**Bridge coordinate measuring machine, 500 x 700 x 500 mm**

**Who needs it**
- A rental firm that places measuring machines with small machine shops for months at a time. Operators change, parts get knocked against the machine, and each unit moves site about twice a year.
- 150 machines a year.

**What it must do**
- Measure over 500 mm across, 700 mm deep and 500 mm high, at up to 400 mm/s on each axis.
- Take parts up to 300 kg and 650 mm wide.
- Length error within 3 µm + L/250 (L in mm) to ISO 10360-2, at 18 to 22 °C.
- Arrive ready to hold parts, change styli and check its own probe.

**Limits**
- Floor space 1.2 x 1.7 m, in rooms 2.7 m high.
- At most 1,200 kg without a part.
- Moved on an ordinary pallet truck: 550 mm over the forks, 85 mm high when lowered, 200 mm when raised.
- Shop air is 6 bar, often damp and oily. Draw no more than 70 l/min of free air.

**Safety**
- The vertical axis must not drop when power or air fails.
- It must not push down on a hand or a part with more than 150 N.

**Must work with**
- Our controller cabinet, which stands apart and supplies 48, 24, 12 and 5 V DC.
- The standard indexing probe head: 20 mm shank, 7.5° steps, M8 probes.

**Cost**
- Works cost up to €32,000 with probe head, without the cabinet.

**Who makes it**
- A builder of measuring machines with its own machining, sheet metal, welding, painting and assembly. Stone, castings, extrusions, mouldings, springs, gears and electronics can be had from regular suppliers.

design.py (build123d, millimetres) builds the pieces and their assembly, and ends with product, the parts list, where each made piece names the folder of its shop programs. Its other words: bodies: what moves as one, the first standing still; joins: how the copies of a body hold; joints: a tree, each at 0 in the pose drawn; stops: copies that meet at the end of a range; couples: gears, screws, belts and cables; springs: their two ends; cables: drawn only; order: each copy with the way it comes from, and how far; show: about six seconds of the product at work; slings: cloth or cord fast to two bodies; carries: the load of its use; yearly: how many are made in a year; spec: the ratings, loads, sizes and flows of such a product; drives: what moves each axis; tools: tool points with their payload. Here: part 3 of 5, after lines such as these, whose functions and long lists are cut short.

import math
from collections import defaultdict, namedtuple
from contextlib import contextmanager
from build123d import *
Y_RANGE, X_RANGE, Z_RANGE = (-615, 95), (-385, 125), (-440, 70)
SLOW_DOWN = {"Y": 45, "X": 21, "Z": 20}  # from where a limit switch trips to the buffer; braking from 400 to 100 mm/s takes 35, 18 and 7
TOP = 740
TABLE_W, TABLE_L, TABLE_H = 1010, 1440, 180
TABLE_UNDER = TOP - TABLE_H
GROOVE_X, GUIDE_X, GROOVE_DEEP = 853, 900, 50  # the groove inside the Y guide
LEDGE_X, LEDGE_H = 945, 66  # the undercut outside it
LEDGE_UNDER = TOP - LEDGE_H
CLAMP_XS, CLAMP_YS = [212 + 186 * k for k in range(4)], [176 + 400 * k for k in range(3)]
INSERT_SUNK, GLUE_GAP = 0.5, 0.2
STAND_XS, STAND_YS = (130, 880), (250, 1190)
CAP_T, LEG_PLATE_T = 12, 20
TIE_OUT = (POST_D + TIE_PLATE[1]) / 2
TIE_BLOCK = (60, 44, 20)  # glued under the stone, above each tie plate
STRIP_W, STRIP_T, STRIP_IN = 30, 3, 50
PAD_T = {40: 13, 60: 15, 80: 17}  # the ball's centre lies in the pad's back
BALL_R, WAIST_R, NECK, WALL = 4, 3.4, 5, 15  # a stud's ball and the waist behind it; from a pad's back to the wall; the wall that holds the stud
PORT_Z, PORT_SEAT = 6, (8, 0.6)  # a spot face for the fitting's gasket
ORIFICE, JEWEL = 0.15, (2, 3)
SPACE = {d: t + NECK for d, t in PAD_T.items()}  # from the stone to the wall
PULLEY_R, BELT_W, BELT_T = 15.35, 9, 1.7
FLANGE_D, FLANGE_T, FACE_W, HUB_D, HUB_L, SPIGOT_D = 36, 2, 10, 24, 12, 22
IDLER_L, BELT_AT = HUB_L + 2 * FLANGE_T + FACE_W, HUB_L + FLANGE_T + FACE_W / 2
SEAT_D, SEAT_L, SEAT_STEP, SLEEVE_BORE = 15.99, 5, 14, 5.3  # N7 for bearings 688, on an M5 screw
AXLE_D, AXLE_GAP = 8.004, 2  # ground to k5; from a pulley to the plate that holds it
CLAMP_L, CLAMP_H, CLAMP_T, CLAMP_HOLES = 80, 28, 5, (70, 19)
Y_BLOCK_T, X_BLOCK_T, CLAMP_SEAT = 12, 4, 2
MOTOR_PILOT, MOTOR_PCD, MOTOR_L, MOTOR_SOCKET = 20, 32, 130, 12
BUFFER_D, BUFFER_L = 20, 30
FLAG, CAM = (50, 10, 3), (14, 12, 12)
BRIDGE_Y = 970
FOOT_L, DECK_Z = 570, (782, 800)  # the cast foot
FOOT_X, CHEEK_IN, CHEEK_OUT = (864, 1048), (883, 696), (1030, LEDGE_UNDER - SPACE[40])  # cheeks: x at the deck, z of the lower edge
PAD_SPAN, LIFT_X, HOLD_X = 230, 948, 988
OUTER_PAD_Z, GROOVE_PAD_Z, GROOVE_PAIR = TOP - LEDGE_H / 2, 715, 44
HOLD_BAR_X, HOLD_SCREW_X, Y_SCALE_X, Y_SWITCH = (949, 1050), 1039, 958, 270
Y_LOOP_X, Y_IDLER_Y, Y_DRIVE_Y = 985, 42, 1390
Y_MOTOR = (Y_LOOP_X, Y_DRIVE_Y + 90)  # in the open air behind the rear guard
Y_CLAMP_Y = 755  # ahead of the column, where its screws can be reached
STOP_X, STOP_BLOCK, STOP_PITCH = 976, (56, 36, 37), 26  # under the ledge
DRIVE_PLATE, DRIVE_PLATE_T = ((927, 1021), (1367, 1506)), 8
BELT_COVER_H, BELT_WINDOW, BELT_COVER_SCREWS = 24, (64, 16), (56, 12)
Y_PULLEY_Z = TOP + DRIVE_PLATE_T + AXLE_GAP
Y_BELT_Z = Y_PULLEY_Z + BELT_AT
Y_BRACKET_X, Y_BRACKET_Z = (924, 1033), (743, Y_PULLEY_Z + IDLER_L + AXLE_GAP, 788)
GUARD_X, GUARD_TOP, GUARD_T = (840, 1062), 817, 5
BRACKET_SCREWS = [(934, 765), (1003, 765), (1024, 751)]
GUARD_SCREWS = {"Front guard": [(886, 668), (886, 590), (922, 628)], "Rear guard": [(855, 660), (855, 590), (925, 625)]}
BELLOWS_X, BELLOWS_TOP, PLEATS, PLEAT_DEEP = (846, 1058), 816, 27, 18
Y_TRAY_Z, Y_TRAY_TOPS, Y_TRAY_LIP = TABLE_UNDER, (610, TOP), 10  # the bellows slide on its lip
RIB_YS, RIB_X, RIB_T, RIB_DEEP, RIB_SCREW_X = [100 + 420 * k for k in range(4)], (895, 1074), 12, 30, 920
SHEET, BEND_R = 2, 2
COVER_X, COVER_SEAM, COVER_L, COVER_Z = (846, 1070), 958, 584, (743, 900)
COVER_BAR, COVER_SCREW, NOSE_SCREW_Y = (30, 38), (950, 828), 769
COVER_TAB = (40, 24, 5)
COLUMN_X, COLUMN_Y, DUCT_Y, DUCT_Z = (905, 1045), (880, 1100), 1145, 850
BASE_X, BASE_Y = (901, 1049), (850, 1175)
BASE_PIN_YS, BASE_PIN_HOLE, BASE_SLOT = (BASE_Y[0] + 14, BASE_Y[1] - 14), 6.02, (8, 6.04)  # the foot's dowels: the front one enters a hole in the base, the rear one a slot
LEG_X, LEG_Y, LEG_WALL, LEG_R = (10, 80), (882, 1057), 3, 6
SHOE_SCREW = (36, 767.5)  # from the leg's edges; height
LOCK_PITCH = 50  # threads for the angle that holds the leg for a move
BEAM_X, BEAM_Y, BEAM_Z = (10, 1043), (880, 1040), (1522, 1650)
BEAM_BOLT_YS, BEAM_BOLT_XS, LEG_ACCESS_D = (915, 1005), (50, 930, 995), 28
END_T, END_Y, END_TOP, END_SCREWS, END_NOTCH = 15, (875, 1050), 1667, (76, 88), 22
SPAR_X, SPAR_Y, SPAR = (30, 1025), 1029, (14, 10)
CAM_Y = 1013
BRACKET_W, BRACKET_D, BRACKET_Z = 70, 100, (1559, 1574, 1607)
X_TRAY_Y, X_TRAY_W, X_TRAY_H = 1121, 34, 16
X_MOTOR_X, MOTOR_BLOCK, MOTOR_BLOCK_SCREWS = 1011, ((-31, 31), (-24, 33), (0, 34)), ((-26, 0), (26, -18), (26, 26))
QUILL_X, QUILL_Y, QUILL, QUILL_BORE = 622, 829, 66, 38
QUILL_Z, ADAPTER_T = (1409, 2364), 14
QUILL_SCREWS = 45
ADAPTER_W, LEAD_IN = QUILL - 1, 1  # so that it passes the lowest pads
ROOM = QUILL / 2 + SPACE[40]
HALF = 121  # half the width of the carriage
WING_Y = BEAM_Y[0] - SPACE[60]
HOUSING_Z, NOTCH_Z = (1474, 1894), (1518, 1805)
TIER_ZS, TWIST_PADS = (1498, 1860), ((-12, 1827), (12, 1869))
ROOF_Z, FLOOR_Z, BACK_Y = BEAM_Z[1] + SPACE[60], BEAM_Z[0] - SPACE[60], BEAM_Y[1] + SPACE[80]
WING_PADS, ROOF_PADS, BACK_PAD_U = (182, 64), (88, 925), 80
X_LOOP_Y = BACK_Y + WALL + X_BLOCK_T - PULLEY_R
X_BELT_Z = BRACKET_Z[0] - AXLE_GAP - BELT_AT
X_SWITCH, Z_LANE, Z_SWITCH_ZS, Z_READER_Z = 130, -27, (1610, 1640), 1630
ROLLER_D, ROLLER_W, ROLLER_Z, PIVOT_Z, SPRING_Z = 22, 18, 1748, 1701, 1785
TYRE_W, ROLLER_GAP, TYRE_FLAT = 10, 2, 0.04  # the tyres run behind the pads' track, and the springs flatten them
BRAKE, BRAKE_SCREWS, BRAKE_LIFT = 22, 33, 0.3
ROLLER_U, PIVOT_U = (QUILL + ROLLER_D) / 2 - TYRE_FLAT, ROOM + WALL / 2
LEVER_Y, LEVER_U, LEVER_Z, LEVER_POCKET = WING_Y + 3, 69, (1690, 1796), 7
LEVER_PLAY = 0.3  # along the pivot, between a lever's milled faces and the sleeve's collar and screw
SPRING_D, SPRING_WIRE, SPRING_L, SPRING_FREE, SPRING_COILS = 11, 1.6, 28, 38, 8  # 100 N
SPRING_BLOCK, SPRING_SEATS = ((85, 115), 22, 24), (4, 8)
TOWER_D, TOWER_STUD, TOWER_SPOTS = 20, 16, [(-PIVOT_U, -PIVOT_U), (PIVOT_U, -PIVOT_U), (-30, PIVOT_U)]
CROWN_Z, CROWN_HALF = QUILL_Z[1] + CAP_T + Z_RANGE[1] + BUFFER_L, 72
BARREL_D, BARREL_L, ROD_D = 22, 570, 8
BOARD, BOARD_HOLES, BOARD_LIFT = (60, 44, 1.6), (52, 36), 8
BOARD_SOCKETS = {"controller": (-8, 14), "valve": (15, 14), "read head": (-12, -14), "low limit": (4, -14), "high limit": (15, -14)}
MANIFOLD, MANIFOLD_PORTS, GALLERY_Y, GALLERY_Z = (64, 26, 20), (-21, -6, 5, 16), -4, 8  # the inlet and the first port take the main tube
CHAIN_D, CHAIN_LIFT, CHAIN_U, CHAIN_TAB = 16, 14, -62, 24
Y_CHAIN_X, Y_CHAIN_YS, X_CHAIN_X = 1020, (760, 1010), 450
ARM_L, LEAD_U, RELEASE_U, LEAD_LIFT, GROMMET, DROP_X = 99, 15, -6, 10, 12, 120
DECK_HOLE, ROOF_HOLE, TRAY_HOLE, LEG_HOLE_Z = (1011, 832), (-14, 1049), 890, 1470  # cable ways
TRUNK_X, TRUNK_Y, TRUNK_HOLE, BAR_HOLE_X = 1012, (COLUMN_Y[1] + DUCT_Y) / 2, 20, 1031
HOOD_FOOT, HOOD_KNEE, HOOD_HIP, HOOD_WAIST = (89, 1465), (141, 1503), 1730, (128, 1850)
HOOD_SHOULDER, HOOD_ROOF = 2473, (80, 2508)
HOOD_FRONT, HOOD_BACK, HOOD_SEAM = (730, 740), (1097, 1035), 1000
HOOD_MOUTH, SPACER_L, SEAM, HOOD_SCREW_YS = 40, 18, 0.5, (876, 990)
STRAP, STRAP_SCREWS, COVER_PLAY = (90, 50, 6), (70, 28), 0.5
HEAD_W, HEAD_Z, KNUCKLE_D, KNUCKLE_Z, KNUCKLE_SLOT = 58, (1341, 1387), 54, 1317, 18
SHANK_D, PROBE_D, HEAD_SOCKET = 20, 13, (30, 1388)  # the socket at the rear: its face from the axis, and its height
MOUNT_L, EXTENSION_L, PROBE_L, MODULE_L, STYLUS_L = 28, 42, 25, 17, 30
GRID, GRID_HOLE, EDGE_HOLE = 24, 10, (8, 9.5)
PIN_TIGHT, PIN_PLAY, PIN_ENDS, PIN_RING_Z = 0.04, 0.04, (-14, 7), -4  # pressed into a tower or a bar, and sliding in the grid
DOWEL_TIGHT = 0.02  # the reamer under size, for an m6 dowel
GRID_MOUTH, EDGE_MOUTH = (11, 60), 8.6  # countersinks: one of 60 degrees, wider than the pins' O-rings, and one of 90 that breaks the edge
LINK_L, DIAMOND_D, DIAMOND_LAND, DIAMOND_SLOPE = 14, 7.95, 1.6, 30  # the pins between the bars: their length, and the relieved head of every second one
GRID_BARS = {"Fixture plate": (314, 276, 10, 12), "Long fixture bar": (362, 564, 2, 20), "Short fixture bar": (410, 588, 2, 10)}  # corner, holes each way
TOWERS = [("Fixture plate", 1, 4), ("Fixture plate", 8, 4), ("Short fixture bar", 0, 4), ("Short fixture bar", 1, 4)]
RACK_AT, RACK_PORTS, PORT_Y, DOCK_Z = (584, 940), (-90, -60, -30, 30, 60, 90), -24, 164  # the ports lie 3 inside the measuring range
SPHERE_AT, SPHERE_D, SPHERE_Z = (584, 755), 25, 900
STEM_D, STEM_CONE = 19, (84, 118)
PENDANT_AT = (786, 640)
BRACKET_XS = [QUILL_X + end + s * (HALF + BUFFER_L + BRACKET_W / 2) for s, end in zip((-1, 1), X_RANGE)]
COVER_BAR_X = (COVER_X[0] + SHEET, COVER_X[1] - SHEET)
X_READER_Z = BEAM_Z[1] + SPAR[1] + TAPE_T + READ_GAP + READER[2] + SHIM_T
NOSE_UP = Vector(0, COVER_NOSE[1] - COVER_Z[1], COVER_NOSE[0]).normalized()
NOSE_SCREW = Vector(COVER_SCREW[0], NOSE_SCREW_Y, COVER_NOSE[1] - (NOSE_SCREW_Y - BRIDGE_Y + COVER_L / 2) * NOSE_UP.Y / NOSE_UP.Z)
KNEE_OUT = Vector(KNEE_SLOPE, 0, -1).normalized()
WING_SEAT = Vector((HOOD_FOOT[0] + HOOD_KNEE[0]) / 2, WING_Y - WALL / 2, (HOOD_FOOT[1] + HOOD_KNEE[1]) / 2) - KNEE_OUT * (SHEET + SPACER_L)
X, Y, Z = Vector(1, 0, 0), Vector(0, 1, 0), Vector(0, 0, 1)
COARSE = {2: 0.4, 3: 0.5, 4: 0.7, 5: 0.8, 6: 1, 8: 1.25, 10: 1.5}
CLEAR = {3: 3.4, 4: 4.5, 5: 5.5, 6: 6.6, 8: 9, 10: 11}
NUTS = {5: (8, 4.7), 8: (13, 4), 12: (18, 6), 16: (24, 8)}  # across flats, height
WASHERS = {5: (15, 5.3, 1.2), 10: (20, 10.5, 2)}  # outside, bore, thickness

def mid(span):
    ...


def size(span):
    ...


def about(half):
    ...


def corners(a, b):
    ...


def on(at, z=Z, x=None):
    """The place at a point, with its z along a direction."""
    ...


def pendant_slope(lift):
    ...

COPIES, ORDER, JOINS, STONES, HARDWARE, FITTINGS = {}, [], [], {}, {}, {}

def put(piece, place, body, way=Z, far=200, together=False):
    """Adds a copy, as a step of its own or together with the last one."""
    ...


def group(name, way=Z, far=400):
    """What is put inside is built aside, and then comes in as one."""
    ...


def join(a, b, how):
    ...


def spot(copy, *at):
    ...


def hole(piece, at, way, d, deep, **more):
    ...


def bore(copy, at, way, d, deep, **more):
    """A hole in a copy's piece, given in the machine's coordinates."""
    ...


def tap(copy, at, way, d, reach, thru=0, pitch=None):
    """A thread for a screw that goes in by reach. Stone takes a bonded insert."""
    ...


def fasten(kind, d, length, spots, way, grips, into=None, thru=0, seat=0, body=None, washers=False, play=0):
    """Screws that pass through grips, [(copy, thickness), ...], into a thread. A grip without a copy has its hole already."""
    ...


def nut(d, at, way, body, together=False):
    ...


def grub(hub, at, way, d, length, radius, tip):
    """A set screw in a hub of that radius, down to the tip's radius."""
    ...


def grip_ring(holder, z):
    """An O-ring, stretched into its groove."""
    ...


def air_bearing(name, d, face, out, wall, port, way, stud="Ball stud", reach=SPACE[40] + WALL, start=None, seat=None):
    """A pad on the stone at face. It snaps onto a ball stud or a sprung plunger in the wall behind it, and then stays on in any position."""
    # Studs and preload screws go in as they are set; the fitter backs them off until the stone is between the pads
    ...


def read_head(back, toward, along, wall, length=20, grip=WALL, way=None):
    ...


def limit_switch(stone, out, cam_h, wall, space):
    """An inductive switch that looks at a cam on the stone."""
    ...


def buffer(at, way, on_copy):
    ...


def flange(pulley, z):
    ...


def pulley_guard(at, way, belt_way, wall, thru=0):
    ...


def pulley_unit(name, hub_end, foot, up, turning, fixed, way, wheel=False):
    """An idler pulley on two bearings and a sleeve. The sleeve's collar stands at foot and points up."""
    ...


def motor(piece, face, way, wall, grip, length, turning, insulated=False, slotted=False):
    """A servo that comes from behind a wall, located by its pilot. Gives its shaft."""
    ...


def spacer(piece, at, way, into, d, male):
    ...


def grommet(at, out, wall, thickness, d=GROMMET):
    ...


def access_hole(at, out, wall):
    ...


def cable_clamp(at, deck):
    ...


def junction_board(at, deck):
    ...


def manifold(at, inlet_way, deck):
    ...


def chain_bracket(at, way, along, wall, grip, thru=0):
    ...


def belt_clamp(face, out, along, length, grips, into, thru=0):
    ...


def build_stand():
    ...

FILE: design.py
def build_y_axis():
    with group("table") as steps:
        table = put("Table", on((0, 0, TOP)), "frame")
        STONES[table] = steps
        hole("Tie block", (0, 0, TIE_BLOCK[2]), -Z, 8, TIE_BLOCK[2], thru=True, pitch=COARSE[8], thread=TIE_BLOCK[2])
        for x in STAND_XS:
            for y in (STAND_YS[0] - TIE_OUT, STAND_YS[1] + TIE_OUT):  # for the screws that hold the table down for a move
                join(put("Tie block", on((x, y, TABLE_UNDER), -Z), "frame", -Z, 40), table, "glue")
    for k in (1, 2, 3):
        join(table, f"Damping pad-{k}", "rests")
    for x, y in [(x, y) for x in CLAMP_XS for y in CLAMP_YS] + [SPHERE_AT, RACK_AT]:
        if (x, y) != (CLAMP_XS[1], CLAMP_YS[1]):  # the fixture's screw brings this one
            tap(table, (x, y, TOP), -Z, 8, 0)
    join(put("Y scale", on((Y_SCALE_X, BRIDGE_Y + mid(Y_RANGE), LEDGE_UNDER), -Z, Y), "frame", -Z, 40), table, "glue")
    for s, end in zip((-1, 1), Y_RANGE):
        join(put("Limit flag", on((Y_SCALE_X, BRIDGE_Y + end + s * (Y_SWITCH + FLAG[0] / 2 - SLOW_DOWN["Y"]), LEDGE_UNDER), -Z, Y), "frame", -Z, 40), table, "glue")

    # Drive, at the rear end of the guide
    deck = TOP + DRIVE_PLATE_T
    base = put("Y drive plate", on((mid(DRIVE_PLATE[0]), mid(DRIVE_PLATE[1]), TOP)), "frame", Z, 60)
    fasten("sunk", 6, 20, [(940, 1378, deck), (940, 1418, deck), (988, 1418, deck)], -Z, [(base, DRIVE_PLATE_T)], table)
    pulley_unit("Y pulley", on((Y_LOOP_X, Y_DRIVE_Y, Y_PULLEY_Z)), Vector(Y_LOOP_X, Y_DRIVE_Y, deck), Z, "Y pulley", "frame", Z, wheel=True)
    fasten("button", 5, 35, [(Y_LOOP_X, Y_DRIVE_Y, Y_PULLEY_Z + IDLER_L)], -Z, [(None, IDLER_L + AXLE_GAP)], base, DRIVE_PLATE_T)

    # Guards at both ends; the front one carries the idler, whose slot tensions the belt
    for piece, y, out in (("Front guard", 0, -Y), ("Rear guard", TABLE_L, Y)):
        with group(piece.lower(), Z if out == -Y else out, 300):
            guard = put(piece, on((mid(GUARD_X), y, mid((TABLE_UNDER, GUARD_TOP))), out), "frame")
            if out == -Y:
                with group("Y idler bracket", Y, 60):
                    bracket = put("Y idler bracket", on((mid(Y_BRACKET_X), 0, Y_BRACKET_Z[2])), "frame")
                    axle = Vector(Y_LOOP_X, Y_IDLER_Y, Y_BRACKET_Z[1])
                    pulley_unit("Y idler", on((Y_LOOP_X, Y_IDLER_Y, Y_PULLEY_Z)), axle, -Z, "Y idler", "frame", -Z)
                    fasten("button", 5, 45, [(Y_LOOP_X, Y_IDLER_Y, Y_BRACKET_Z[2])], -Z, [], body="frame", washers=True)
                    nut(5, (Y_LOOP_X, Y_IDLER_Y, Y_PULLEY_Z), -Z, "frame")
                fasten("button", 5, 16, [(x, -GUARD_T, z) for x, z in BRACKET_SCREWS], Y, [(guard, GUARD_T)], bracket, 14)
        fasten("button", 6, 16, [Vector(x, y, z) + out * GUARD_T for x, z in GUARD_SCREWS[piece]], -out, [(guard, GUARD_T)], table)
    motor("Y motor", (*Y_MOTOR, TOP), Z, base, DRIVE_PLATE_T, 20, "Y rotor", insulated=True, slotted=True)
    pinion = put("Motor pinion", on((*Y_MOTOR, deck + 2.5)), "Y rotor", Z, 40)
    grub(pinion, spot(pinion, 0, 0, 14.5), X, 4, 6, 9, 2.5)
    put("Motor belt", on((Y_LOOP_X, Y_DRIVE_Y, Y_PULLEY_Z + HUB_L - 5.5), Z, Y), "frame", "wound")
    cover = put("Belt cover", on((*Y_MOTOR, deck)), "frame", Z, 40)
    fasten("cap", 4, 10, [spot(cover, x, BELT_COVER_SCREWS[1], STRIP_T) for x in about(BELT_COVER_SCREWS[0] / 2)], -Z, [(cover, STRIP_T)], base, DRIVE_PLATE_T)
    put("Y belt", on((Y_LOOP_X, Y_IDLER_Y, Y_BELT_Z), Z, Y), "frame", "wound")
    run = Vector(Y_LOOP_X + PULLEY_R, Y_CLAMP_Y, Y_BELT_Z)
    block = put("Y clamp block", on(run - X * Y_BLOCK_T, X), "bridge", Z, 60)
    belt_clamp(run, X, Y, 12, [], block, Y_BLOCK_T)

    # The foot: lift pads on the guide, sprung pads in the groove and under the ledge, and rigid ones outside. Their studs are backed off 2 mm
    # to lower the foot; then they press in the groove's springs and square the bridge. Each carries 540 N, and 325 N more or less at the drive's peak.
    stations = [(name, BRIDGE_Y + s * PAD_SPAN, Y * -s) for name, s in (("front", -1), ("rear", 1))]
    with group("foot", Z, 300):
        foot = put("Foot", on((mid(FOOT_X), BRIDGE_Y, DECK_Z[1])), "bridge")
        for name, y, inward in stations:
            air_bearing(f"{name} lift", 80, (LIFT_X, y, TOP), Z, foot, -inward, -Z, "Lift stud", DECK_Z[1] - TOP - 4, DECK_Z[0] - TOP)
            for k, s in enumerate(about(GROOVE_PAIR / 2), 1):
                air_bearing(f"{name} groove {k}", 40, (GUIDE_X, y + s, GROOVE_PAD_Z), -X, foot, Z, -Z, "Spring cartridge", seat=(30, 3))
            air_bearing(f"{name} outer", 60, (TABLE_W, y, OUTER_PAD_Z), X, foot, inward, -Z, seat=(28, 3))
    fasten("cap", 5, 25, [(run.X - 7, Y_CLAMP_Y + s, DECK_Z[1]) for s in about(12)], -Z, [(foot, size(DECK_Z) - CLAMP_SEAT)], block)
    under = CHEEK_OUT[1] - WALL
    with group("hold down bar", -Z, 60):
        bar = put("Hold down bar", on((mid(HOLD_BAR_X), BRIDGE_Y, under)), "bridge")
        for (name, y, inward), s in zip(stations, (-1, 1)):
            air_bearing(f"{name} ledge", 40, (HOLD_X, y, LEDGE_UNDER), -Z, bar, inward, Z, "Preload screw")
            limit_switch((Y_SCALE_X, BRIDGE_Y + s * Y_SWITCH, LEDGE_UNDER), -Z, FLAG[2], bar, SPACE[40])
        read_head((Y_SCALE_X, BRIDGE_Y, CHEEK_OUT[1]), Z, Y, bar)
        chain_bracket((Y_CHAIN_X, Y_CHAIN_YS[1], under), -Z, Y, bar, WALL, WALL)
    fasten("cap", 6, 30, [(HOLD_SCREW_X, BRIDGE_Y + y, under) for y in (-265, -210, 210, 265)], Z, [(bar, WALL)], foot)

    # The buffers' blocks are bolted to the stone, and meet the hold-down bar
    _, deep, high = STOP_BLOCK
    for end, inward in zip(Y_RANGE, (Y, -Y)):
        face = Vector(STOP_X, BRIDGE_Y + end, under + WALL / 2) - inward * (FOOT_L / 2 + BUFFER_L)
        with group(f"stop at {end}", -Z, 150):
            stop = put("Stop block", on((STOP_X, face.Y - inward.Y * deep / 2, LEDGE_UNDER - high), Z, inward.cross(Z)), "frame")
            for x in about(STOP_PITCH / 2):
                buffer(face + X * x, inward, stop)
        fasten("cap", 6, 50, [spot(stop, x, 0, 0) for x in about(STOP_PITCH / 2)], Z, [(stop, high)], table)
    with group("Y tray", X, 150):
        tray = put("Y tray", on((LEDGE_X, 0, Y_TRAY_Z)), "frame")
        ribs = [put("Tray rib", on((LEDGE_X, y + RIB_T / 2, Y_TRAY_Z), -Y), "frame", X, 200, k > 0) for k, y in enumerate(RIB_YS)]
        for rib in ribs:
            join(rib, tray, "weld")
        chain_bracket((Y_CHAIN_X, Y_CHAIN_YS[0], Y_TRAY_Z + SHEET), Z, Y, tray, SHEET)
        grommet((Y_CHAIN_X, TRAY_HOLE, Y_TRAY_Z + SHEET), Z, tray, SHEET, 40)
        for _, y, _ in stations:
            access_hole((GUARD_X[1], y, OUTER_PAD_Z), X, tray)
            access_hole((HOLD_X, y, Y_TRAY_Z), -Z, tray)
    for rib, y in zip(ribs, RIB_YS):
        fasten("cap", 6, 40, [(RIB_SCREW_X, y, TABLE_UNDER - RIB_DEEP)], Z, [(rib, RIB_DEEP)], table)
    # The trunk rises inside the outer cheek; the limit switches' leads pass the bar at its inner edge, clear of the chain
    for at, deck_hole, bar_hole, d in ((DECK_HOLE, 20, Y_SCALE_X + 2, 14), ((TRUNK_X, TRUNK_Y), TRUNK_HOLE, BAR_HOLE_X, TRUNK_HOLE)):
        bore(foot, (*at, DECK_Z[1]), -Z, deck_hole, size(DECK_Z), thru=True)
        bore(bar, (bar_hole, at[1], CHEEK_OUT[1]), -Z, d, WALL, thru=True)
    junction_board((906, 800, DECK_Z[1]), foot)
    manifold((985, 800, DECK_Z[1]), X, foot)
    return table, foot


def build_bridge(foot):
    deck, base_top, head = DECK_Z[1], DECK_Z[1] + CAP_T, BEAM_Z[0] - CAP_T
    pins = [Vector(mid(COLUMN_X), y, deck) for y in BASE_PIN_YS]
    for k, at in enumerate(pins):
        join(put("Dowel 6x20", on(at - Z * 10), "bridge", Z, 30, k > 0), foot, "press")
        bore(foot, at, -Z, 6 - DOWEL_TIGHT, size(DECK_Z), thru=True, ream=True)
    with group("column", Z, 100):
        base = put("Column base", on((mid(BASE_X), mid(BASE_Y), deck)), "bridge")
        column = put("Column", on((mid(COLUMN_X), mid(COLUMN_Y), base_top)), "bridge")
        cap = put("Column cap", on((mid(COLUMN_X), mid(COLUMN_Y), head)), "bridge")
        duct = put("Cable duct", on((mid(COLUMN_X), DUCT_Y, DUCT_Z)), "bridge", Y, 60)
        for piece in (base, cap, duct):
            join(piece, column, "weld")
    bore(base, (TRUNK_X, TRUNK_Y, base_top), -Z, TRUNK_HOLE, CAP_T, thru=True)
    bore(base, pins[0] + Z * CAP_T, -Z, BASE_PIN_HOLE, CAP_T, thru=True, ream=True)
    fasten("cap", 8, 25, [(x, at.Y, base_top) for x in (925, 1012) for at in pins], -Z, [(base, CAP_T)], foot, size(DECK_Z))

    with group("support leg", Z, 100):
        leg = put("Support leg", on((mid(LEG_X), mid(LEG_Y), COVER_Z[0])), "bridge")
        leg_cap = put("Support leg cap", on((mid(LEG_X), mid(LEG_Y), head)), "bridge")
        join(leg_cap, leg, "weld")
        with group("leg shoe", -Z, 80):
            shoe = put("Leg shoe", on((mid(LEG_X), mid(LEG_Y), TOP + SPACE[60])), "bridge")
            air_bearing("leg", 60, (mid(LEG_X), mid(LEG_Y), TOP), Z, shoe, Y, -Z)
        for x, way in zip(LEG_X, (X, -X)):
            fasten("sunk", 4, 12, [(x, y, SHOE_SCREW[1]) for y in (LEG_Y[0] + SHOE_SCREW[0], LEG_Y[1] - SHOE_SCREW[0])], way, [(leg, LEG_WALL), (None, 0.05)], shoe)
        for s in about(LOCK_PITCH / 2):  # for the angle that holds the bridge for a move
            bore(leg, (LEG_X[1], mid(LEG_Y) + s, SHOE_SCREW[1]), -X, CLEAR[6], LEG_WALL, thru=True)
            tap(shoe, (LEG_X[1] - LEG_WALL - 0.05, mid(LEG_Y) + s, SHOE_SCREW[1]), -X, 6, 12)
        hole("Leg shoe", (14, 70, WALL), -Z, 12, WALL, thru=True)  # for the air tube
        grommet((mid(LEG_X), LEG_Y[1], LEG_HOLE_Z), Y, leg, LEG_WALL)

    with group("beam", Z, 200) as steps:
        beam = put("Beam", on((BEAM_X[0], BEAM_Y[0], BEAM_Z[0])), "bridge")
        STONES[beam] = steps
    for xs, into in ((BEAM_BOLT_XS[:1], leg_cap), (BEAM_BOLT_XS[1:], cap)):
        fasten("cap", 10, 130, [(x, y, BEAM_Z[1]) for x in xs for y in BEAM_BOLT_YS], -Z, [(beam, size(BEAM_Z))], into, CAP_T, seat=13, washers=True)
    for copy, z, deep in ((beam, BEAM_Z[1], size(BEAM_Z)), (leg_cap, BEAM_Z[0], CAP_T)):  # a long socket spanner levels the floating bridge by the leg's stud
        bore(copy, (mid(LEG_X), mid(LEG_Y), z), -Z, LEG_ACCESS_D, deep, thru=True)
    join(put("X scale", on((mid(SPAR_X), SPAR_Y, BEAM_Z[1])), "bridge", Z, 40), beam, "glue")
    for s, end in zip((-1, 1), X_RANGE):
        join(put("Limit cam", on((QUILL_X + end + s * (X_SWITCH + CAM[0] / 2 - SLOW_DOWN["X"]), CAM_Y, BEAM_Z[1]), Z, X * s), "bridge", Z, 40), beam, "glue")
    for piece, x, out in zip(("Left end plate", "End plate"), BEAM_X, (-X, X)):
        end = put(piece, on((x, mid(END_Y), BEAM_Z[0]), out, Z.cross(out)), "bridge", out, 40)
        fasten("cap", 6, 20, [spot(end, a, size(BEAM_Z) / 2 + b, END_T) for a, b in corners(*END_SCREWS)], -out, [(end, END_T)], beam, seat=8)

    # The X motor lies in the open air behind the beam, on an insulator
    axis, high = Vector(X_MOTOR_X, X_LOOP_Y, 0), MOTOR_BLOCK[2][1]
    with group("X drive", Z, 300):
        mount = put("X motor plate", on(axis + Z * BEAM_Z[0]), "bridge")
        bore(mount, spot(mount, 0, 0, high), -Z, MOTOR_PILOT + 0.05, DRIVE_PLATE_T, thru=True, ream=True)
        motor("X motor", spot(mount, 0, 0, high), -Z, mount, DRIVE_PLATE_T, 20, "X pulley", insulated=True)
        pulley = put("X pulley", on(axis + Z * (X_BELT_Z + FACE_W / 2 + FLANGE_T), -Z), "X pulley", -Z, 30)
        flange(pulley, FLANGE_T + FACE_W)
        grub(pulley, axis + Z * X_BELT_Z, X, 4, 8, PULLEY_R, 3.5)
        bore(mount, axis + Z * X_BELT_Z + X * MOTOR_BLOCK[0][1], -X, CLEAR[5], 12, thru=True)  # the set screw goes in here
    fasten("cap", 5, 45, [spot(mount, x, y, high) for x, y in MOTOR_BLOCK_SCREWS], -Z, [(mount, high)], cap, CAP_T)
    brackets = []
    for x, inward in zip(BRACKET_XS, (X, -X)):
        with group(f"beam bracket at {x:.0f}", Y, 150):
            brackets.append(put("Beam bracket", on((x, BEAM_Y[1], BRACKET_Z[0])), "bridge"))
            buffer(Vector(x, BACK_Y + WALL / 2, mid(BRACKET_Z[:2])) + inward * (BRACKET_W / 2), inward, brackets[-1])
            if inward == X:
                axle = Vector(x, X_LOOP_Y, BRACKET_Z[0])
                pulley_unit("X idler", on(axle - Z * AXLE_GAP, -Z), axle, -Z, "X idler", "bridge", -Z)
                fasten("button", 5, 50, [axle - Z * (IDLER_L + AXLE_GAP)], Z, [], body="bridge")
                washer = put("Washer M5", on((x, X_LOOP_Y, BRACKET_Z[1])), "bridge", Z, 20)
                nut(5, spot(washer, 0, 0, WASHERS[5][2]), Z, "bridge")
                pulley_guard(axle, -Z, X, brackets[-1])
        fasten("cap", 6, 25, [(x + s, BEAM_Y[1] + 12, mid(BEAM_Z)) for s in about(20)], -Y, [(brackets[-1], 12)], beam)
    return brackets


def at_quill(u, y, z):
    return Vector(QUILL_X + u, y, z)

def build_carriage():
    front = WING_Y - WALL
    with group("quill housing", -Y, 250):
        housing = put("Quill housing", on(at_quill(0, QUILL_Y, HOUSING_Z[0])), "carriage")
        read_head(at_quill(-ROOM, QUILL_Y + Z_LANE, Z_READER_Z), X, Z, housing, way=-Z)
        # Five rigid pads behind and left of the quill, and five sprung ones opposite. They are snapped on from the housing's two ends, with their tubes on them
        for side, out, stud in (("rear", Y, "Ball stud"), ("left", -X, "Ball stud"), ("front", -Y, "Preload screw"), ("right", X, "Preload screw")):
            upper = [("upper", 0, TIER_ZS[1], -Z)] if out.X else [("upper", *TWIST_PADS[0], -Z), ("top", *TWIST_PADS[1], Z)]
            for tier, u, z, port in [("lower", 0, TIER_ZS[0], Z), *upper]:
                air_bearing(f"{tier} {side} quill", 40, at_quill(u, QUILL_Y, z) + out * (QUILL / 2), out, housing, port, -Z if tier == "lower" else Z, stud)
        # The back pads' springs press four rigid pads on the beam's front with 2120 N: they hold 68 N m of pitch, and the Y drive's peak gives 20
        for u, rise in corners(*WING_PADS):
            name = f"{'lower' if rise < 0 else 'upper'} {'left' if u < 0 else 'right'} wing"
            air_bearing(name, 60, at_quill(u, BEAM_Y[0], mid(BEAM_Z) + rise), -Y, housing, X if u < 0 else -X, Y)
    with group("carriage roof", [Z * 40, Y * 300]):
        roof = put("Carriage roof", on(at_quill(0, WING_Y, ROOF_Z)), "carriage")
        bore(roof, at_quill(*ROOF_HOLE, ROOF_Z + WALL), -Z, 14, WALL, thru=True)
        for side, s in (("left", -1), ("right", 1)):
            air_bearing(f"{side} roof", 60, at_quill(s * ROOF_PADS[0], ROOF_PADS[1], BEAM_Z[1]), Z, roof, Y, -Z)
            limit_switch(at_quill(s * X_SWITCH, CAM_Y, BEAM_Z[1]), Z, CAM[2], roof, SPACE[60])
        read_head(at_quill(0, SPAR_Y, X_READER_Z), -Z, X, roof, 12, ROOF_Z + WALL - X_READER_Z)
    fasten("cap", 6, 30, [at_quill(u, front, ROOF_Z + WALL / 2) for u in (-98, -78, 78, 98)], Y, [(housing, WALL)], roof)
    with group("carriage floor", -Z, 100):
        floor = put("Carriage floor", on(at_quill(0, WING_Y, FLOOR_Z - WALL)), "carriage")
        air_bearing("floor", 60, at_quill(0, mid(BEAM_Y), BEAM_Z[0]), -Z, floor, -Y, Z, "Preload screw")
    fasten("cap", 6, 30, [at_quill(u, front, FLOOR_Z - WALL / 2) for u in about(82.5)], Y, [(housing, WALL)], floor)
    with group("carriage back", Y, 200):
        back = put("Carriage back", on(at_quill(0, BACK_Y + WALL, FLOOR_Z - WALL), -Y), "carriage")
        for side, s in (("left", -1), ("right", 1)):
            air_bearing(f"{side} back", 80, at_quill(s * BACK_PAD_U, BEAM_Y[1], mid(BEAM_Z)), Y, back, X * -s, -Y, "Preload screw")
    for into, half, z in ((roof, 95, ROOF_Z + WALL / 2), (floor, 75, FLOOR_Z - WALL / 2)):
        fasten("cap", 6, 30, [at_quill(u, BACK_Y + WALL, z) for u in about(half)], -Y, [(back, WALL)], into)
    block = put("X clamp block", on(at_quill(0, BACK_Y + WALL, X_BELT_Z), Y), "carriage", Y, 30)
    put("X belt", on((BRACKET_XS[0], X_LOOP_Y, X_BELT_Z)), "bridge", "threaded")
    belt_clamp(at_quill(0, X_LOOP_Y + PULLEY_R, X_BELT_Z), Y, X, 20, [(block, X_BLOCK_T)], back, WALL)

    # Quill, with the counterbalance cylinder in its bore
    rim, lane = HOUSING_Z[1], QUILL_Y + Z_LANE
    for u in about(PIVOT_U):
        buffer(at_quill(u, QUILL_Y, rim), Z, housing)
    with group("quill", Z, 1100):
        with group("quill stone") as steps:
            quill = put("Quill", on(at_quill(0, QUILL_Y, QUILL_Z[0])), "quill")
            STONES[quill] = steps
        join(put("Z scale", on(at_quill(-QUILL / 2, lane, Z_READER_Z - mid(Z_RANGE)), -X, Z), "quill", -X, 30), quill, "glue")
        for z, end, s in zip(Z_SWITCH_ZS, Z_RANGE[::-1], (-1, 1)):
            join(put("Limit flag", on(at_quill(QUILL / 2, lane, z - end + s * (FLAG[0] / 2 - SLOW_DOWN["Z"])), X, Z), "quill", X, 30), quill, "glue")
        adapter = put("Head adapter", on(at_quill(0, QUILL_Y, QUILL_Z[0] - ADAPTER_T)), "quill", -Z, 30)
        hole("Head adapter", (0, 0, 0), Z, SHANK_D + 0.02, ADAPTER_T, thru=True, ream=True)
        fasten("cap", 4, 20, [spot(adapter, a, b, 0) for a, b in corners(QUILL_SCREWS, QUILL_SCREWS)], Z, [(adapter, ADAPTER_T)], quill, seat=4.5)
        with group("counterbalance", Z, 600):
            put("Balance barrel", on(at_quill(0, QUILL_Y, QUILL_Z[1])), "quill")
            piston = put("Balance piston", on(at_quill(0, QUILL_Y, CROWN_Z)), "carriage", together=True)
            cap = put("Quill cap", on(at_quill(0, QUILL_Y, QUILL_Z[1])), "quill", Z, 150)
            tap(cap, spot(cap, 0, 0, CAP_T), -Z, 16, CAP_T, CAP_T, 1.5)
            hole("Quill cap", (LEAD_U, 0, CAP_T), -Z, 7, CAP_T, thru=True)  # for the head's lead
        fasten("cap", 4, 20, [spot(cap, a, b, CAP_T) for a, b in corners(QUILL_SCREWS, QUILL_SCREWS)], -Z, [(cap, CAP_T)], quill)
        cable_clamp(spot(cap, LEAD_U, 27, CAP_T), cap)
        clamp = put("Quill clamp", on(spot(cap, 0, 0, CAP_T)), "quill", Z, 150)
        put("Clamp shoe", COPIES[clamp].place, "clamp shoe", together=True)
        fasten("cap", 4, 12, [spot(clamp, 0, y, STRIP_T) for y in about(BRAKE_SCREWS / 2)], -Z, [(clamp, STRIP_T)], cap, CAP_T)
    nut(ROD_D, at_quill(0, QUILL_Y, CROWN_Z - NUTS[ROD_D][1]), Z, "carriage")
    posts = []
    for u, y in TOWER_SPOTS:
        base = at_quill(u, QUILL_Y + y, rim)
        posts.append(put("Tower post", on(base), "carriage", Z, 30))
        tap(housing, base, -Z, 8, TOWER_STUD)
    with group("tower plate", Z, 40):
        crown = put("Tower plate", on(at_quill(0, QUILL_Y, CROWN_Z)), "carriage")
        for u in about(PIVOT_U):
            put("Buffer", on(at_quill(u, QUILL_Y, CROWN_Z), -Z), "carriage", -Z, 30)
            tap(crown, at_quill(u, QUILL_Y, CROWN_Z + CAP_T), -Z, 5, 8, CAP_T)
        for u in (LEAD_U, RELEASE_U):
            cable_clamp(spot(crown, u, CROWN_HALF - 10, CAP_T), crown)
    hole("Tower plate", (0, 0, CAP_T), -Z, CLEAR[ROD_D], CAP_T, thru=True)
    for post in posts:
        fasten("cap", 8, 25, [spot(post, 0, 0, CROWN_Z + CAP_T - rim)], -Z, [(crown, CAP_T)], post)
    nut(ROD_D, at_quill(0, QUILL_Y, CROWN_Z + CAP_T), Z, "carriage")
    tap(piston, spot(piston, 0, 0, CAP_T + 5), -Z, 5, 3)
    FITTINGS["balance"] = put("Elbow fitting", on(spot(piston, 0, 0, CAP_T + 5), Z, Y), "carriage", Z, 15)

    # Two sprung levers press the drive roller and its idler on the quill, between the tiers
    behind = LEVER_Y + WALL
    for s, body in ((1, "drive lever"), (-1, "idler lever")):
        pivot, axle = at_quill(s * PIVOT_U, WING_Y, PIVOT_Z), at_quill(s * ROLLER_U, LEVER_Y, ROLLER_Z)
        with group(body, Y, 250):
            if s > 0:
                arm = put("Drive lever", on((pivot.X, behind, PIVOT_Z), -Y), body)
                # A bearing in the lever, next to the tyre, takes the springs' force off the gearbox
                web = WALL - LEVER_POCKET
                bore(arm, axle + Y * web, -Y, SEAT_D, web, thru=True, ream=True, seat=(MOTOR_PILOT + 0.05, 2.5))
                join(put("Bearing 688 outer", on(axle, Y), body, -Y, 30), arm, "press")
                race = put("Bearing 688 inner", on(axle, Y), "Z roller", together=True)
                join(race, motor("Gearmotor", axle + Y * web, -Y, arm, web, 14, "Z roller"), "press")
                roller = put("Drive roller", on(axle - Y * ROLLER_GAP, -Y, -X), "Z roller", -Y, 30)
                grub(roller, spot(roller, 0, 0, mid((TYRE_W, ROLLER_W))), X, 4, 6, ROLLER_D / 2 - 1, 3.5)
            else:
                arm = put("Idler lever", on((pivot.X, LEVER_Y, PIVOT_Z), Y, -X), body)
                bush = put("Roller sleeve", on(axle, -Y), body, -Y, 30)
                idler = put("Idler roller", on(axle - Y * ROLLER_GAP, -Y), "Z idler", -Y, 30)
                join(put("Idler roller hub", COPIES[idler].place, body, together=True), bush, "press")
                fasten("button", 5, 25, [axle - Y * (ROLLER_GAP + TYRE_W)], Y, [(None, ROLLER_GAP + TYRE_W)], arm, WALL)
            bore(arm, (pivot.X, behind, PIVOT_Z), -Y, 8, WALL, thru=True, ream=True)
            put("Pivot sleeve", on(pivot, Y), "carriage", -Y, 30)
        fasten("button", 5, 30, [(pivot.X, behind + LEVER_PLAY, PIVOT_Z)], -Y, [(None, behind + LEVER_PLAY - WING_Y)], housing)
        line = at_quill(0, LEVER_Y + WALL / 2, SPRING_Z)
        put("Roller spring", on(line + X * s * (LEVER_U - SPRING_SEATS[0]), X * s), "carriage", X * s, 40)
        block = put("Spring block", on(at_quill(s * mid(SPRING_BLOCK[0]), WING_Y, SPRING_Z), Y, X * s), "carriage", X * s, 40)
        for copy, u, way, deep in ((arm, LEVER_U, -s, SPRING_SEATS[0]), (block, SPRING_BLOCK[0][0], s, SPRING_SEATS[1])):
            bore(copy, line + X * s * u, X * way, SPRING_D + 0.5, deep - 0.15)
        fasten("cap", 4, 30, [spot(block, 8, z, SPRING_BLOCK[1]) for z in about(6)], -Y, [(block, SPRING_BLOCK[1])], housing, WALL)
    for z in Z_SWITCH_ZS:
        limit_switch(at_quill(QUILL / 2, lane, z), X, FLAG[2], housing, SPACE[40])

    deck = ROOF_Z + WALL
    for y in (925, 985):
        junction_board(at_quill(-36, y, deck), roof)
    manifold(at_quill(78, 1040, deck), -X, roof)
    for piece, u, span in (("Balance regulator", 92, 23), ("Clamp valve", -92, 21)):
        unit = put(piece, on(at_quill(u, 975, deck)), "carriage", Z, 40)
        fasten("cap", 4, 10, [spot(unit, 0, y, STRIP_T) for y in about(span)], -Z, [(unit, STRIP_T)], roof)
    arm = put("Chain arm", on(at_quill(CHAIN_U + 10, X_TRAY_Y + 14 - ARM_L / 2, deck)), "carriage", Z, 40)
    fasten("cap", 5, 12, [spot(arm, x, 11 - ARM_L / 2, STRIP_T) for x in about(15)], -Z, [(arm, STRIP_T)], roof)
    return housing, roof, back, crown, arm, adapter


def build_covers(foot, brackets, housing, roof, back, crown, arm):
    # Hood: each spacer is (its foot, the way it points, what it stands in)
    rear = [(at_quill(u, BACK_Y + WALL, z), Y, back) for u in about(50) for z in (1510, 1650)]
    sides = {s: [*[(at_quill(s * HALF, y, ROOF_Z + WALL / 2), X * s, roof) for y in HOOD_SCREW_YS],
                 (at_quill(s * WING_SEAT.X, WING_SEAT.Y, WING_SEAT.Z), Vector(s * KNEE_OUT.X, 0, KNEE_OUT.Z), housing)] for s in (-1, 1)}
    for at, way, into in rear + sides[-1] + sides[1]:
        spacer("Hood spacer", at, way, into, 4, 8)
    for s in (-1, 1):
        sides[s].append((at_quill(s * 35, QUILL_Y, CROWN_Z + CAP_T), Z, crown))
        put("Hood spacer", on(sides[s][-1][0]), "carriage", Z, 20)
        tap(crown, sides[s][-1][0], -Z, 4, 8, CAP_T)
    origin = on(at_quill(0, QUILL_Y, HOOD_FOOT[1]))
    for name, way, wall, left, right in (("rear hood", Y, "Hood back", "Left hood quarter", "Right hood quarter"), ("front hood", -Y, "Hood face", "Left hood side", "Right hood side")):
        with group(name, way, 450):
            sheets = [put(wall, origin, "carriage"), put(left, origin, "carriage", -way, 400), put(right, origin, "carriage", -way, 400)]
            for a, b in ((0, 1), (0, 2), (1, 2)):
                join(sheets[a], sheets[b], "weld")  # TIG, ground flush
            if way == Y:
                strap = put("Hood strap", on(at_quill(0, HOOD_SEAM, HOOD_ROOF[1] - SHEET - STRAP[2])), "carriage", -Y, 60)  # ties the two halves together at the top
        for sheet, u in zip(sheets[1:], about(STRAP_SCREWS[0] / 2)):
            fasten("button", 4, 8, [at_quill(u, HOOD_SEAM + way.Y * STRAP_SCREWS[1] / 2, HOOD_ROOF[1])], -Z, [(sheet, SHEET)], strap, STRAP[2], play=COVER_PLAY)
        for sheet, spacers in [(sheets[0], rear)] if way == Y else zip(sheets[1:], (sides[-1], sides[1])):
            for at, out, _ in spacers:
                fasten("button", 4, 8, [at + out * (SPACER_L + SHEET)], -out, [(sheet, SHEET)], play=COVER_PLAY)
    for u, z in corners(*CLAMP_HOLES):  # for the screws of the belt clamp
        bore("Hood back-1", at_quill(u, HOOD_BACK[0], X_BELT_Z + z), -Y, 8.5, SHEET, thru=True)
    chain_bracket(at_quill(CHAIN_U, X_TRAY_Y, ROOF_Z + WALL), -Z, X, arm, STRIP_T)
    with group("X tray", Y, 100):
        tray = put("X tray", on((mid(BRACKET_XS), X_TRAY_Y, BRACKET_Z[1])), "bridge")
        chain_bracket((X_CHAIN_X, X_TRAY_Y, BRACKET_Z[1] + SHEET), Z, X, tray, SHEET)
        grommet((DROP_X, X_TRAY_Y, BRACKET_Z[1]), -Z, tray, SHEET)
    for bracket, x in zip(brackets, BRACKET_XS):
        fasten("button", 5, 12, [(x, X_TRAY_Y, BRACKET_Z[1] + SHEET)], -Z, [(tray, SHEET)], bracket, BRACKET_Z[1] - BRACKET_Z[0])

    # Foot cover, in two halves round the column, and the bellows on its ends
    bars = []
    for s in (-1, 1):
        y = BRIDGE_Y + s * (COVER_L / 2 - SHEET - COVER_BAR[0] / 2)
        bars.append(put("Cover bar", on((mid(COVER_BAR_X), y, DECK_Z[1])), "bridge", Z, 60))
        fasten("cap", 5, 50, [(x, y, DECK_Z[1] + COVER_BAR[1]) for x in (900, 1016)], -Z, [(bars[-1], COVER_BAR[1])], foot, size(DECK_Z))
    halves = []
    for name, x, way in (("Left", COVER_X[0], -X), ("Right", COVER_X[1] - SHEET, X)):
        with group(f"{name.lower()} foot cover", way, 150):
            halves.append((put(f"{name} cover top", on((COVER_SEAM, BRIDGE_Y, TOP)), "bridge"), put(f"{name} cover side", on((x, BRIDGE_Y, TOP), X), "bridge", way, 40)))
            join(*halves[-1], "weld")
            if way == X:
                tab = put("Cover tab", on(NOSE_SCREW + X * (COVER_SEAM - NOSE_SCREW.X) - NOSE_UP * (SHEET + COVER_TAB[2]), NOSE_UP), "bridge", -X, 60)
                join(tab, halves[-1][0], "weld")
    fasten("button", 5, 10, [NOSE_SCREW], -NOSE_UP, [(halves[0][0], SHEET)], tab, COVER_TAB[2], play=COVER_PLAY)
    for piece, y, guard in (("Front bellows", 0, "Front guard-1"), ("Rear bellows", BRIDGE_Y + COVER_L / 2, "Rear guard-1")):
        fold = put(piece, on((mid(BELLOWS_X), y, TOP)), "bridge", Z, 200)
        for end in (guard, halves[0][0], halves[1][0]):
            join(fold, end, "glue")  # self-adhesive hook-and-loop tape, which parts for service
    for bar, s in zip(bars, (-1, 1)):
        fasten("button", 5, 10, [(COVER_SCREW[0], BRIDGE_Y + s * COVER_L / 2, COVER_SCREW[1])], Y * -s, [(halves[0][0], SHEET)], bar, play=COVER_PLAY)
        fasten("button", 5, 10, [spot(bar, size(COVER_BAR_X) / 2 + SHEET, 0, COVER_BAR[1] / 2)], -X, [(halves[1][1], SHEET)], bar, play=COVER_PLAY)


def build_probing(table, adapter):
    knuckle = on(at_quill(0, QUILL_Y, KNUCKLE_Z))
    head = put("Head body", knuckle, "quill", -Z, 40)
    put("Head swivel", knuckle, "swivel", together=True)
    put("Head knuckle", knuckle, "probe", together=True)
    grub(adapter, spot(adapter, 0, 0, ADAPTER_T / 2), -Y, 6, 20, ADAPTER_W / 2, SHANK_D / 2 - 2)
    join(put("Head plug", on(at_quill(0, QUILL_Y + HEAD_SOCKET[0], HEAD_SOCKET[1])), "quill", Y, 20), head, "press")
    drop, stack = MOUNT_L, []
    for piece, length in (("Probe extension", EXTENSION_L), ("Touch probe", PROBE_L), ("Stylus holder", MODULE_L), ("Stylus", STYLUS_L)):
        stack.append(put(piece, knuckle * Pos(0, 0, -drop), "probe", -Z, 20))
        drop += length
        if piece == "Touch probe":
            magnet = put("Probe magnet", knuckle * Pos(0, 0, -drop), "probe", together=True)
    join(magnet, stack[1], "glue")
    join(stack[2], magnet, "magnet")

    hole("Sphere stem", (STEM_D / 2, 0, 14), -X, 4, STEM_D, thru=True)  # for a tommy bar
    stem = put("Sphere stem", on((*SPHERE_AT, TOP - INSERT_SUNK)), "frame", Z, 30)
    join(put("Reference sphere", on((*SPHERE_AT, SPHERE_Z)), "frame", Z, 30), stem, "glue")
    rack = put("Stylus rack", on((*RACK_AT, TOP)), "frame", Z, 30)
    for piece, x in (("Short stylus module", RACK_PORTS[0]), ("Long stylus module", RACK_PORTS[2])):
        join(put(piece, on(spot(rack, x, PORT_Y, DOCK_Z)), "frame", -Y, 30), rack, "rests")
    for k in range(3):
        join(put("Stylus case", on((483 + 22 * k, 948, TOP)), "frame", Z, 30), table, "rests")

    # Fixture: bars with holes on every face, screwed to one insert. A dowel holds each to the long bar, and a diamond pin with upright lands keeps it level
    bars, cell = {}, lambda k: (k + 0.5) * GRID
    for piece, way, pins in (("Long fixture bar", Z, []), ("Fixture plate", -Y, [(cell(i), 12 * GRID) for i in (2, 3)]), ("Short fixture bar", X, [(0, cell(j)) for j in (1, 8)])):
        x, y, nx, ny = GRID_BARS[piece]
        links = [put(kind, on(Vector(x + a, y + b, TOP + GRID / 2) - way * (LINK_L / 2), way, Z), "frame", way, 20) for kind, (a, b) in zip(("Dowel 8x14", "Diamond pin"), pins)]
        bars[piece] = put(piece, on((x, y, TOP)), "frame", [way * 10, Z * 200, -Y * TABLE_L])
        for link in links:
            for bar, inward in ((bars[piece], way), (bars["Long fixture bar"], -way)):
                bore(bar, spot(link, 0, 0, LINK_L / 2), inward, EDGE_HOLE[0] - DOWEL_TIGHT, EDGE_HOLE[1], thru=True, ream=True, sink=EDGE_MOUTH)
            join(link, bars["Long fixture bar"], "press")
        if links:
            join(links[0], bars[piece], "press")
    fasten("cap", 8, 30, [(CLAMP_XS[1], CLAMP_YS[1], TOP + GRID)], -Z, [(bars["Long fixture bar"], GRID)], table, seat=7.5)
    for piece, i, j in TOWERS:
        with group(f"tower on {piece.lower()} {i}", Z, 30):
            tower = put("Fixture tower", on(spot(bars[piece], i * GRID, j * GRID, GRID), X), "frame")
            for at in [spot(bars[piece], cell(i), cell(j + k), GRID) for k in (0, 1)]:
                pin = put("Step pin", on(at), "frame", -Z, 20)
                bore(tower, at, Z, *EDGE_HOLE, thru=True, ream=True)
                join(pin, tower, "press")
                join(grip_ring(pin, PIN_RING_Z), bars[piece], "press")
    for piece, (nx, ny) in {**{p: v[2:] for p, v in GRID_BARS.items()}, "Fixture tower": (2, 4)}.items():
        vee = piece == "Fixture tower"
        for i, j in [(i, j) for i in range(nx) for j in range(ny) if not (vee and i and j in (1, 2))]:
            hole(piece, (cell(i), cell(j), GRID), -Z, GRID_HOLE, GRID, thru=True, ream=not vee, sink=GRID_MOUTH[0], cone=GRID_MOUTH[1])
        edges = [((cell(i), y), way) for i in range(nx) for y, way in ((0, Y), (ny * GRID, -Y))]
        edges += [((x, cell(j)), way) for j in range(ny) for x, way in ((0, X), (nx * GRID, -X))[:2 - vee]]
        for at, way in edges:
            hole(piece, (*at, GRID / 2), way, *EDGE_HOLE, thru=True, sink=EDGE_MOUTH)

    case = put("Pendant case", on((*PENDANT_AT, TOP)), "frame", Z, 60)
    join(case, table, "rests")
    put("Pendant keypad", COPIES[case].place, "frame", together=True)
    (y0, z0), (y1, z1) = pendant_slope(1.5)[1:]
    for piece, x, y in (("Joystick", 0, 168), ("Speed knob", -36, 150), ("Stop button", 33, 194)):
        put(piece, on(spot(case, x, y, z0 + (y - y0) * (z1 - z0) / (y1 - y0)), (0, z0 - z1, y1 - y0)), "frame", together=True)


def build_machine():
    for d in PAD_T:
        hole(f"Air pad {d}", (d / 2, 0, PORT_Z), -X, 5, d / 2 - 1.5, pitch=0.8, thread=6, seat=PORT_SEAT)
        hole(f"Air pad {d}", (0, 0, 0), Z, JEWEL[0] + 0.05, PORT_Z)
    build_stand()
    table, foot = build_y_axis()
    brackets = build_bridge(foot)
    *carriage, adapter = build_carriage()
    build_covers(foot, brackets, *carriage)
    build_probing(table, adapter)


build_machine()


def copies(piece, shape):
    return [c.place * shape for c in COPIES.values() if c.piece == piece]


# ======================================================================== cables and air lines

CABLES = []
LEAD, TUBE, MAIN, AIR = 4, 4, 6, "#2f7fd0 plastic"


def run(body, *corners, r=3 * LEAD):
    """Points and directions along straight runs with round bends, on one body."""
    spots = [Vector(c) for c in corners]
    legs = [b - a for a, b in zip(spots, spots[1:])]
    ways = [leg.normalized() for leg in legs]
    backs = [0, *[r * math.tan(math.radians(a.get_angle(b)) / 2) for a, b in zip(ways, ways[1:])], 0]
    points = []
    for start, leg, way, before, after in zip(spots, legs, ways, backs, backs[1:]):
        if before + after > leg.length - 1:
            points.append((body, start + leg * (before / (before + after)), way))
        else:
            points += [(body, start + way * before, way), (body, start + leg - way * after, way)]
    return points


def lane(trunk, k):
    """The way of the k-th of seven cables that share a trunk: the main tube in the middle, six leads round it."""
    first = trunk[0][2]
    aside = Plane(origin=(0, 0, 0), z_dir=first).from_local_coords(Vector((LEAD + MAIN) / 2 + 0.3 if k else 0, 0).rotate(Axis.Z, 60 * k))
    points = [(trunk[0][0], trunk[0][1] + aside, first)]
    for (_, start, way), (body, end, onward) in zip(trunk, trunk[1:]):
        chord = (end - start).normalized()
        for mirror_normal in (chord, (onward - way + chord * (2 * way.dot(chord))).normalized()):
            aside -= mirror_normal * (2 * aside.dot(mirror_normal))
        points.append((body, end + aside, onward))
    return points


def cable(d, points, finish="black rubber"):
    CABLES.append({"d": d, "finish": finish, "through": [[body, [round(v, 1) for v in at], [round(v, 3) for v in way]] for body, at, way in points]})


def air_line(body, *way, before=()):
    """Tubes from fitting to fitting. A pad's name, with the direction of flow, ends one tube and starts the next."""
    corners_so_far, before = [], list(before)
    for station in way:
        if isinstance(station, tuple) and isinstance(station[0], str):
            middle, flow = spot(FITTINGS[station[0]], 0, 0, 8), station[1]
            cable(TUBE, before + run(body, *corners_so_far, middle - flow * 7), AIR)
            corners_so_far, before = [middle + flow * 7], []
        else:
            corners_so_far.append(station)


def port(block, k, rise):
    """Up out of a manifold's outlet."""
    start = MANIFOLD[2] + (11 if k else 18)
    return [spot(f"Manifold-{block}", MANIFOLD_PORTS[k], GALLERY_Y, z) for z in (start, start + rise)]


def inlet(block):
    return spot(f"Manifold-{block}", MANIFOLD[0] / 2 + 18, GALLERY_Y, GALLERY_Z)


def socket(board, name, rise):
    """Down into a socket of a junction board."""
    return [spot(f"Junction board-{board}", *BOARD_SOCKETS[name], BOARD[2] + z) for z in (6 + rise, 6)]


def panel(piece, side=0):
    """Out of the back of a socket on the service plate, and up."""
    return [spot(f"{piece} socket-1", side, up, back) for up, back in ((0, -16), (0, -36), (70, -36))]
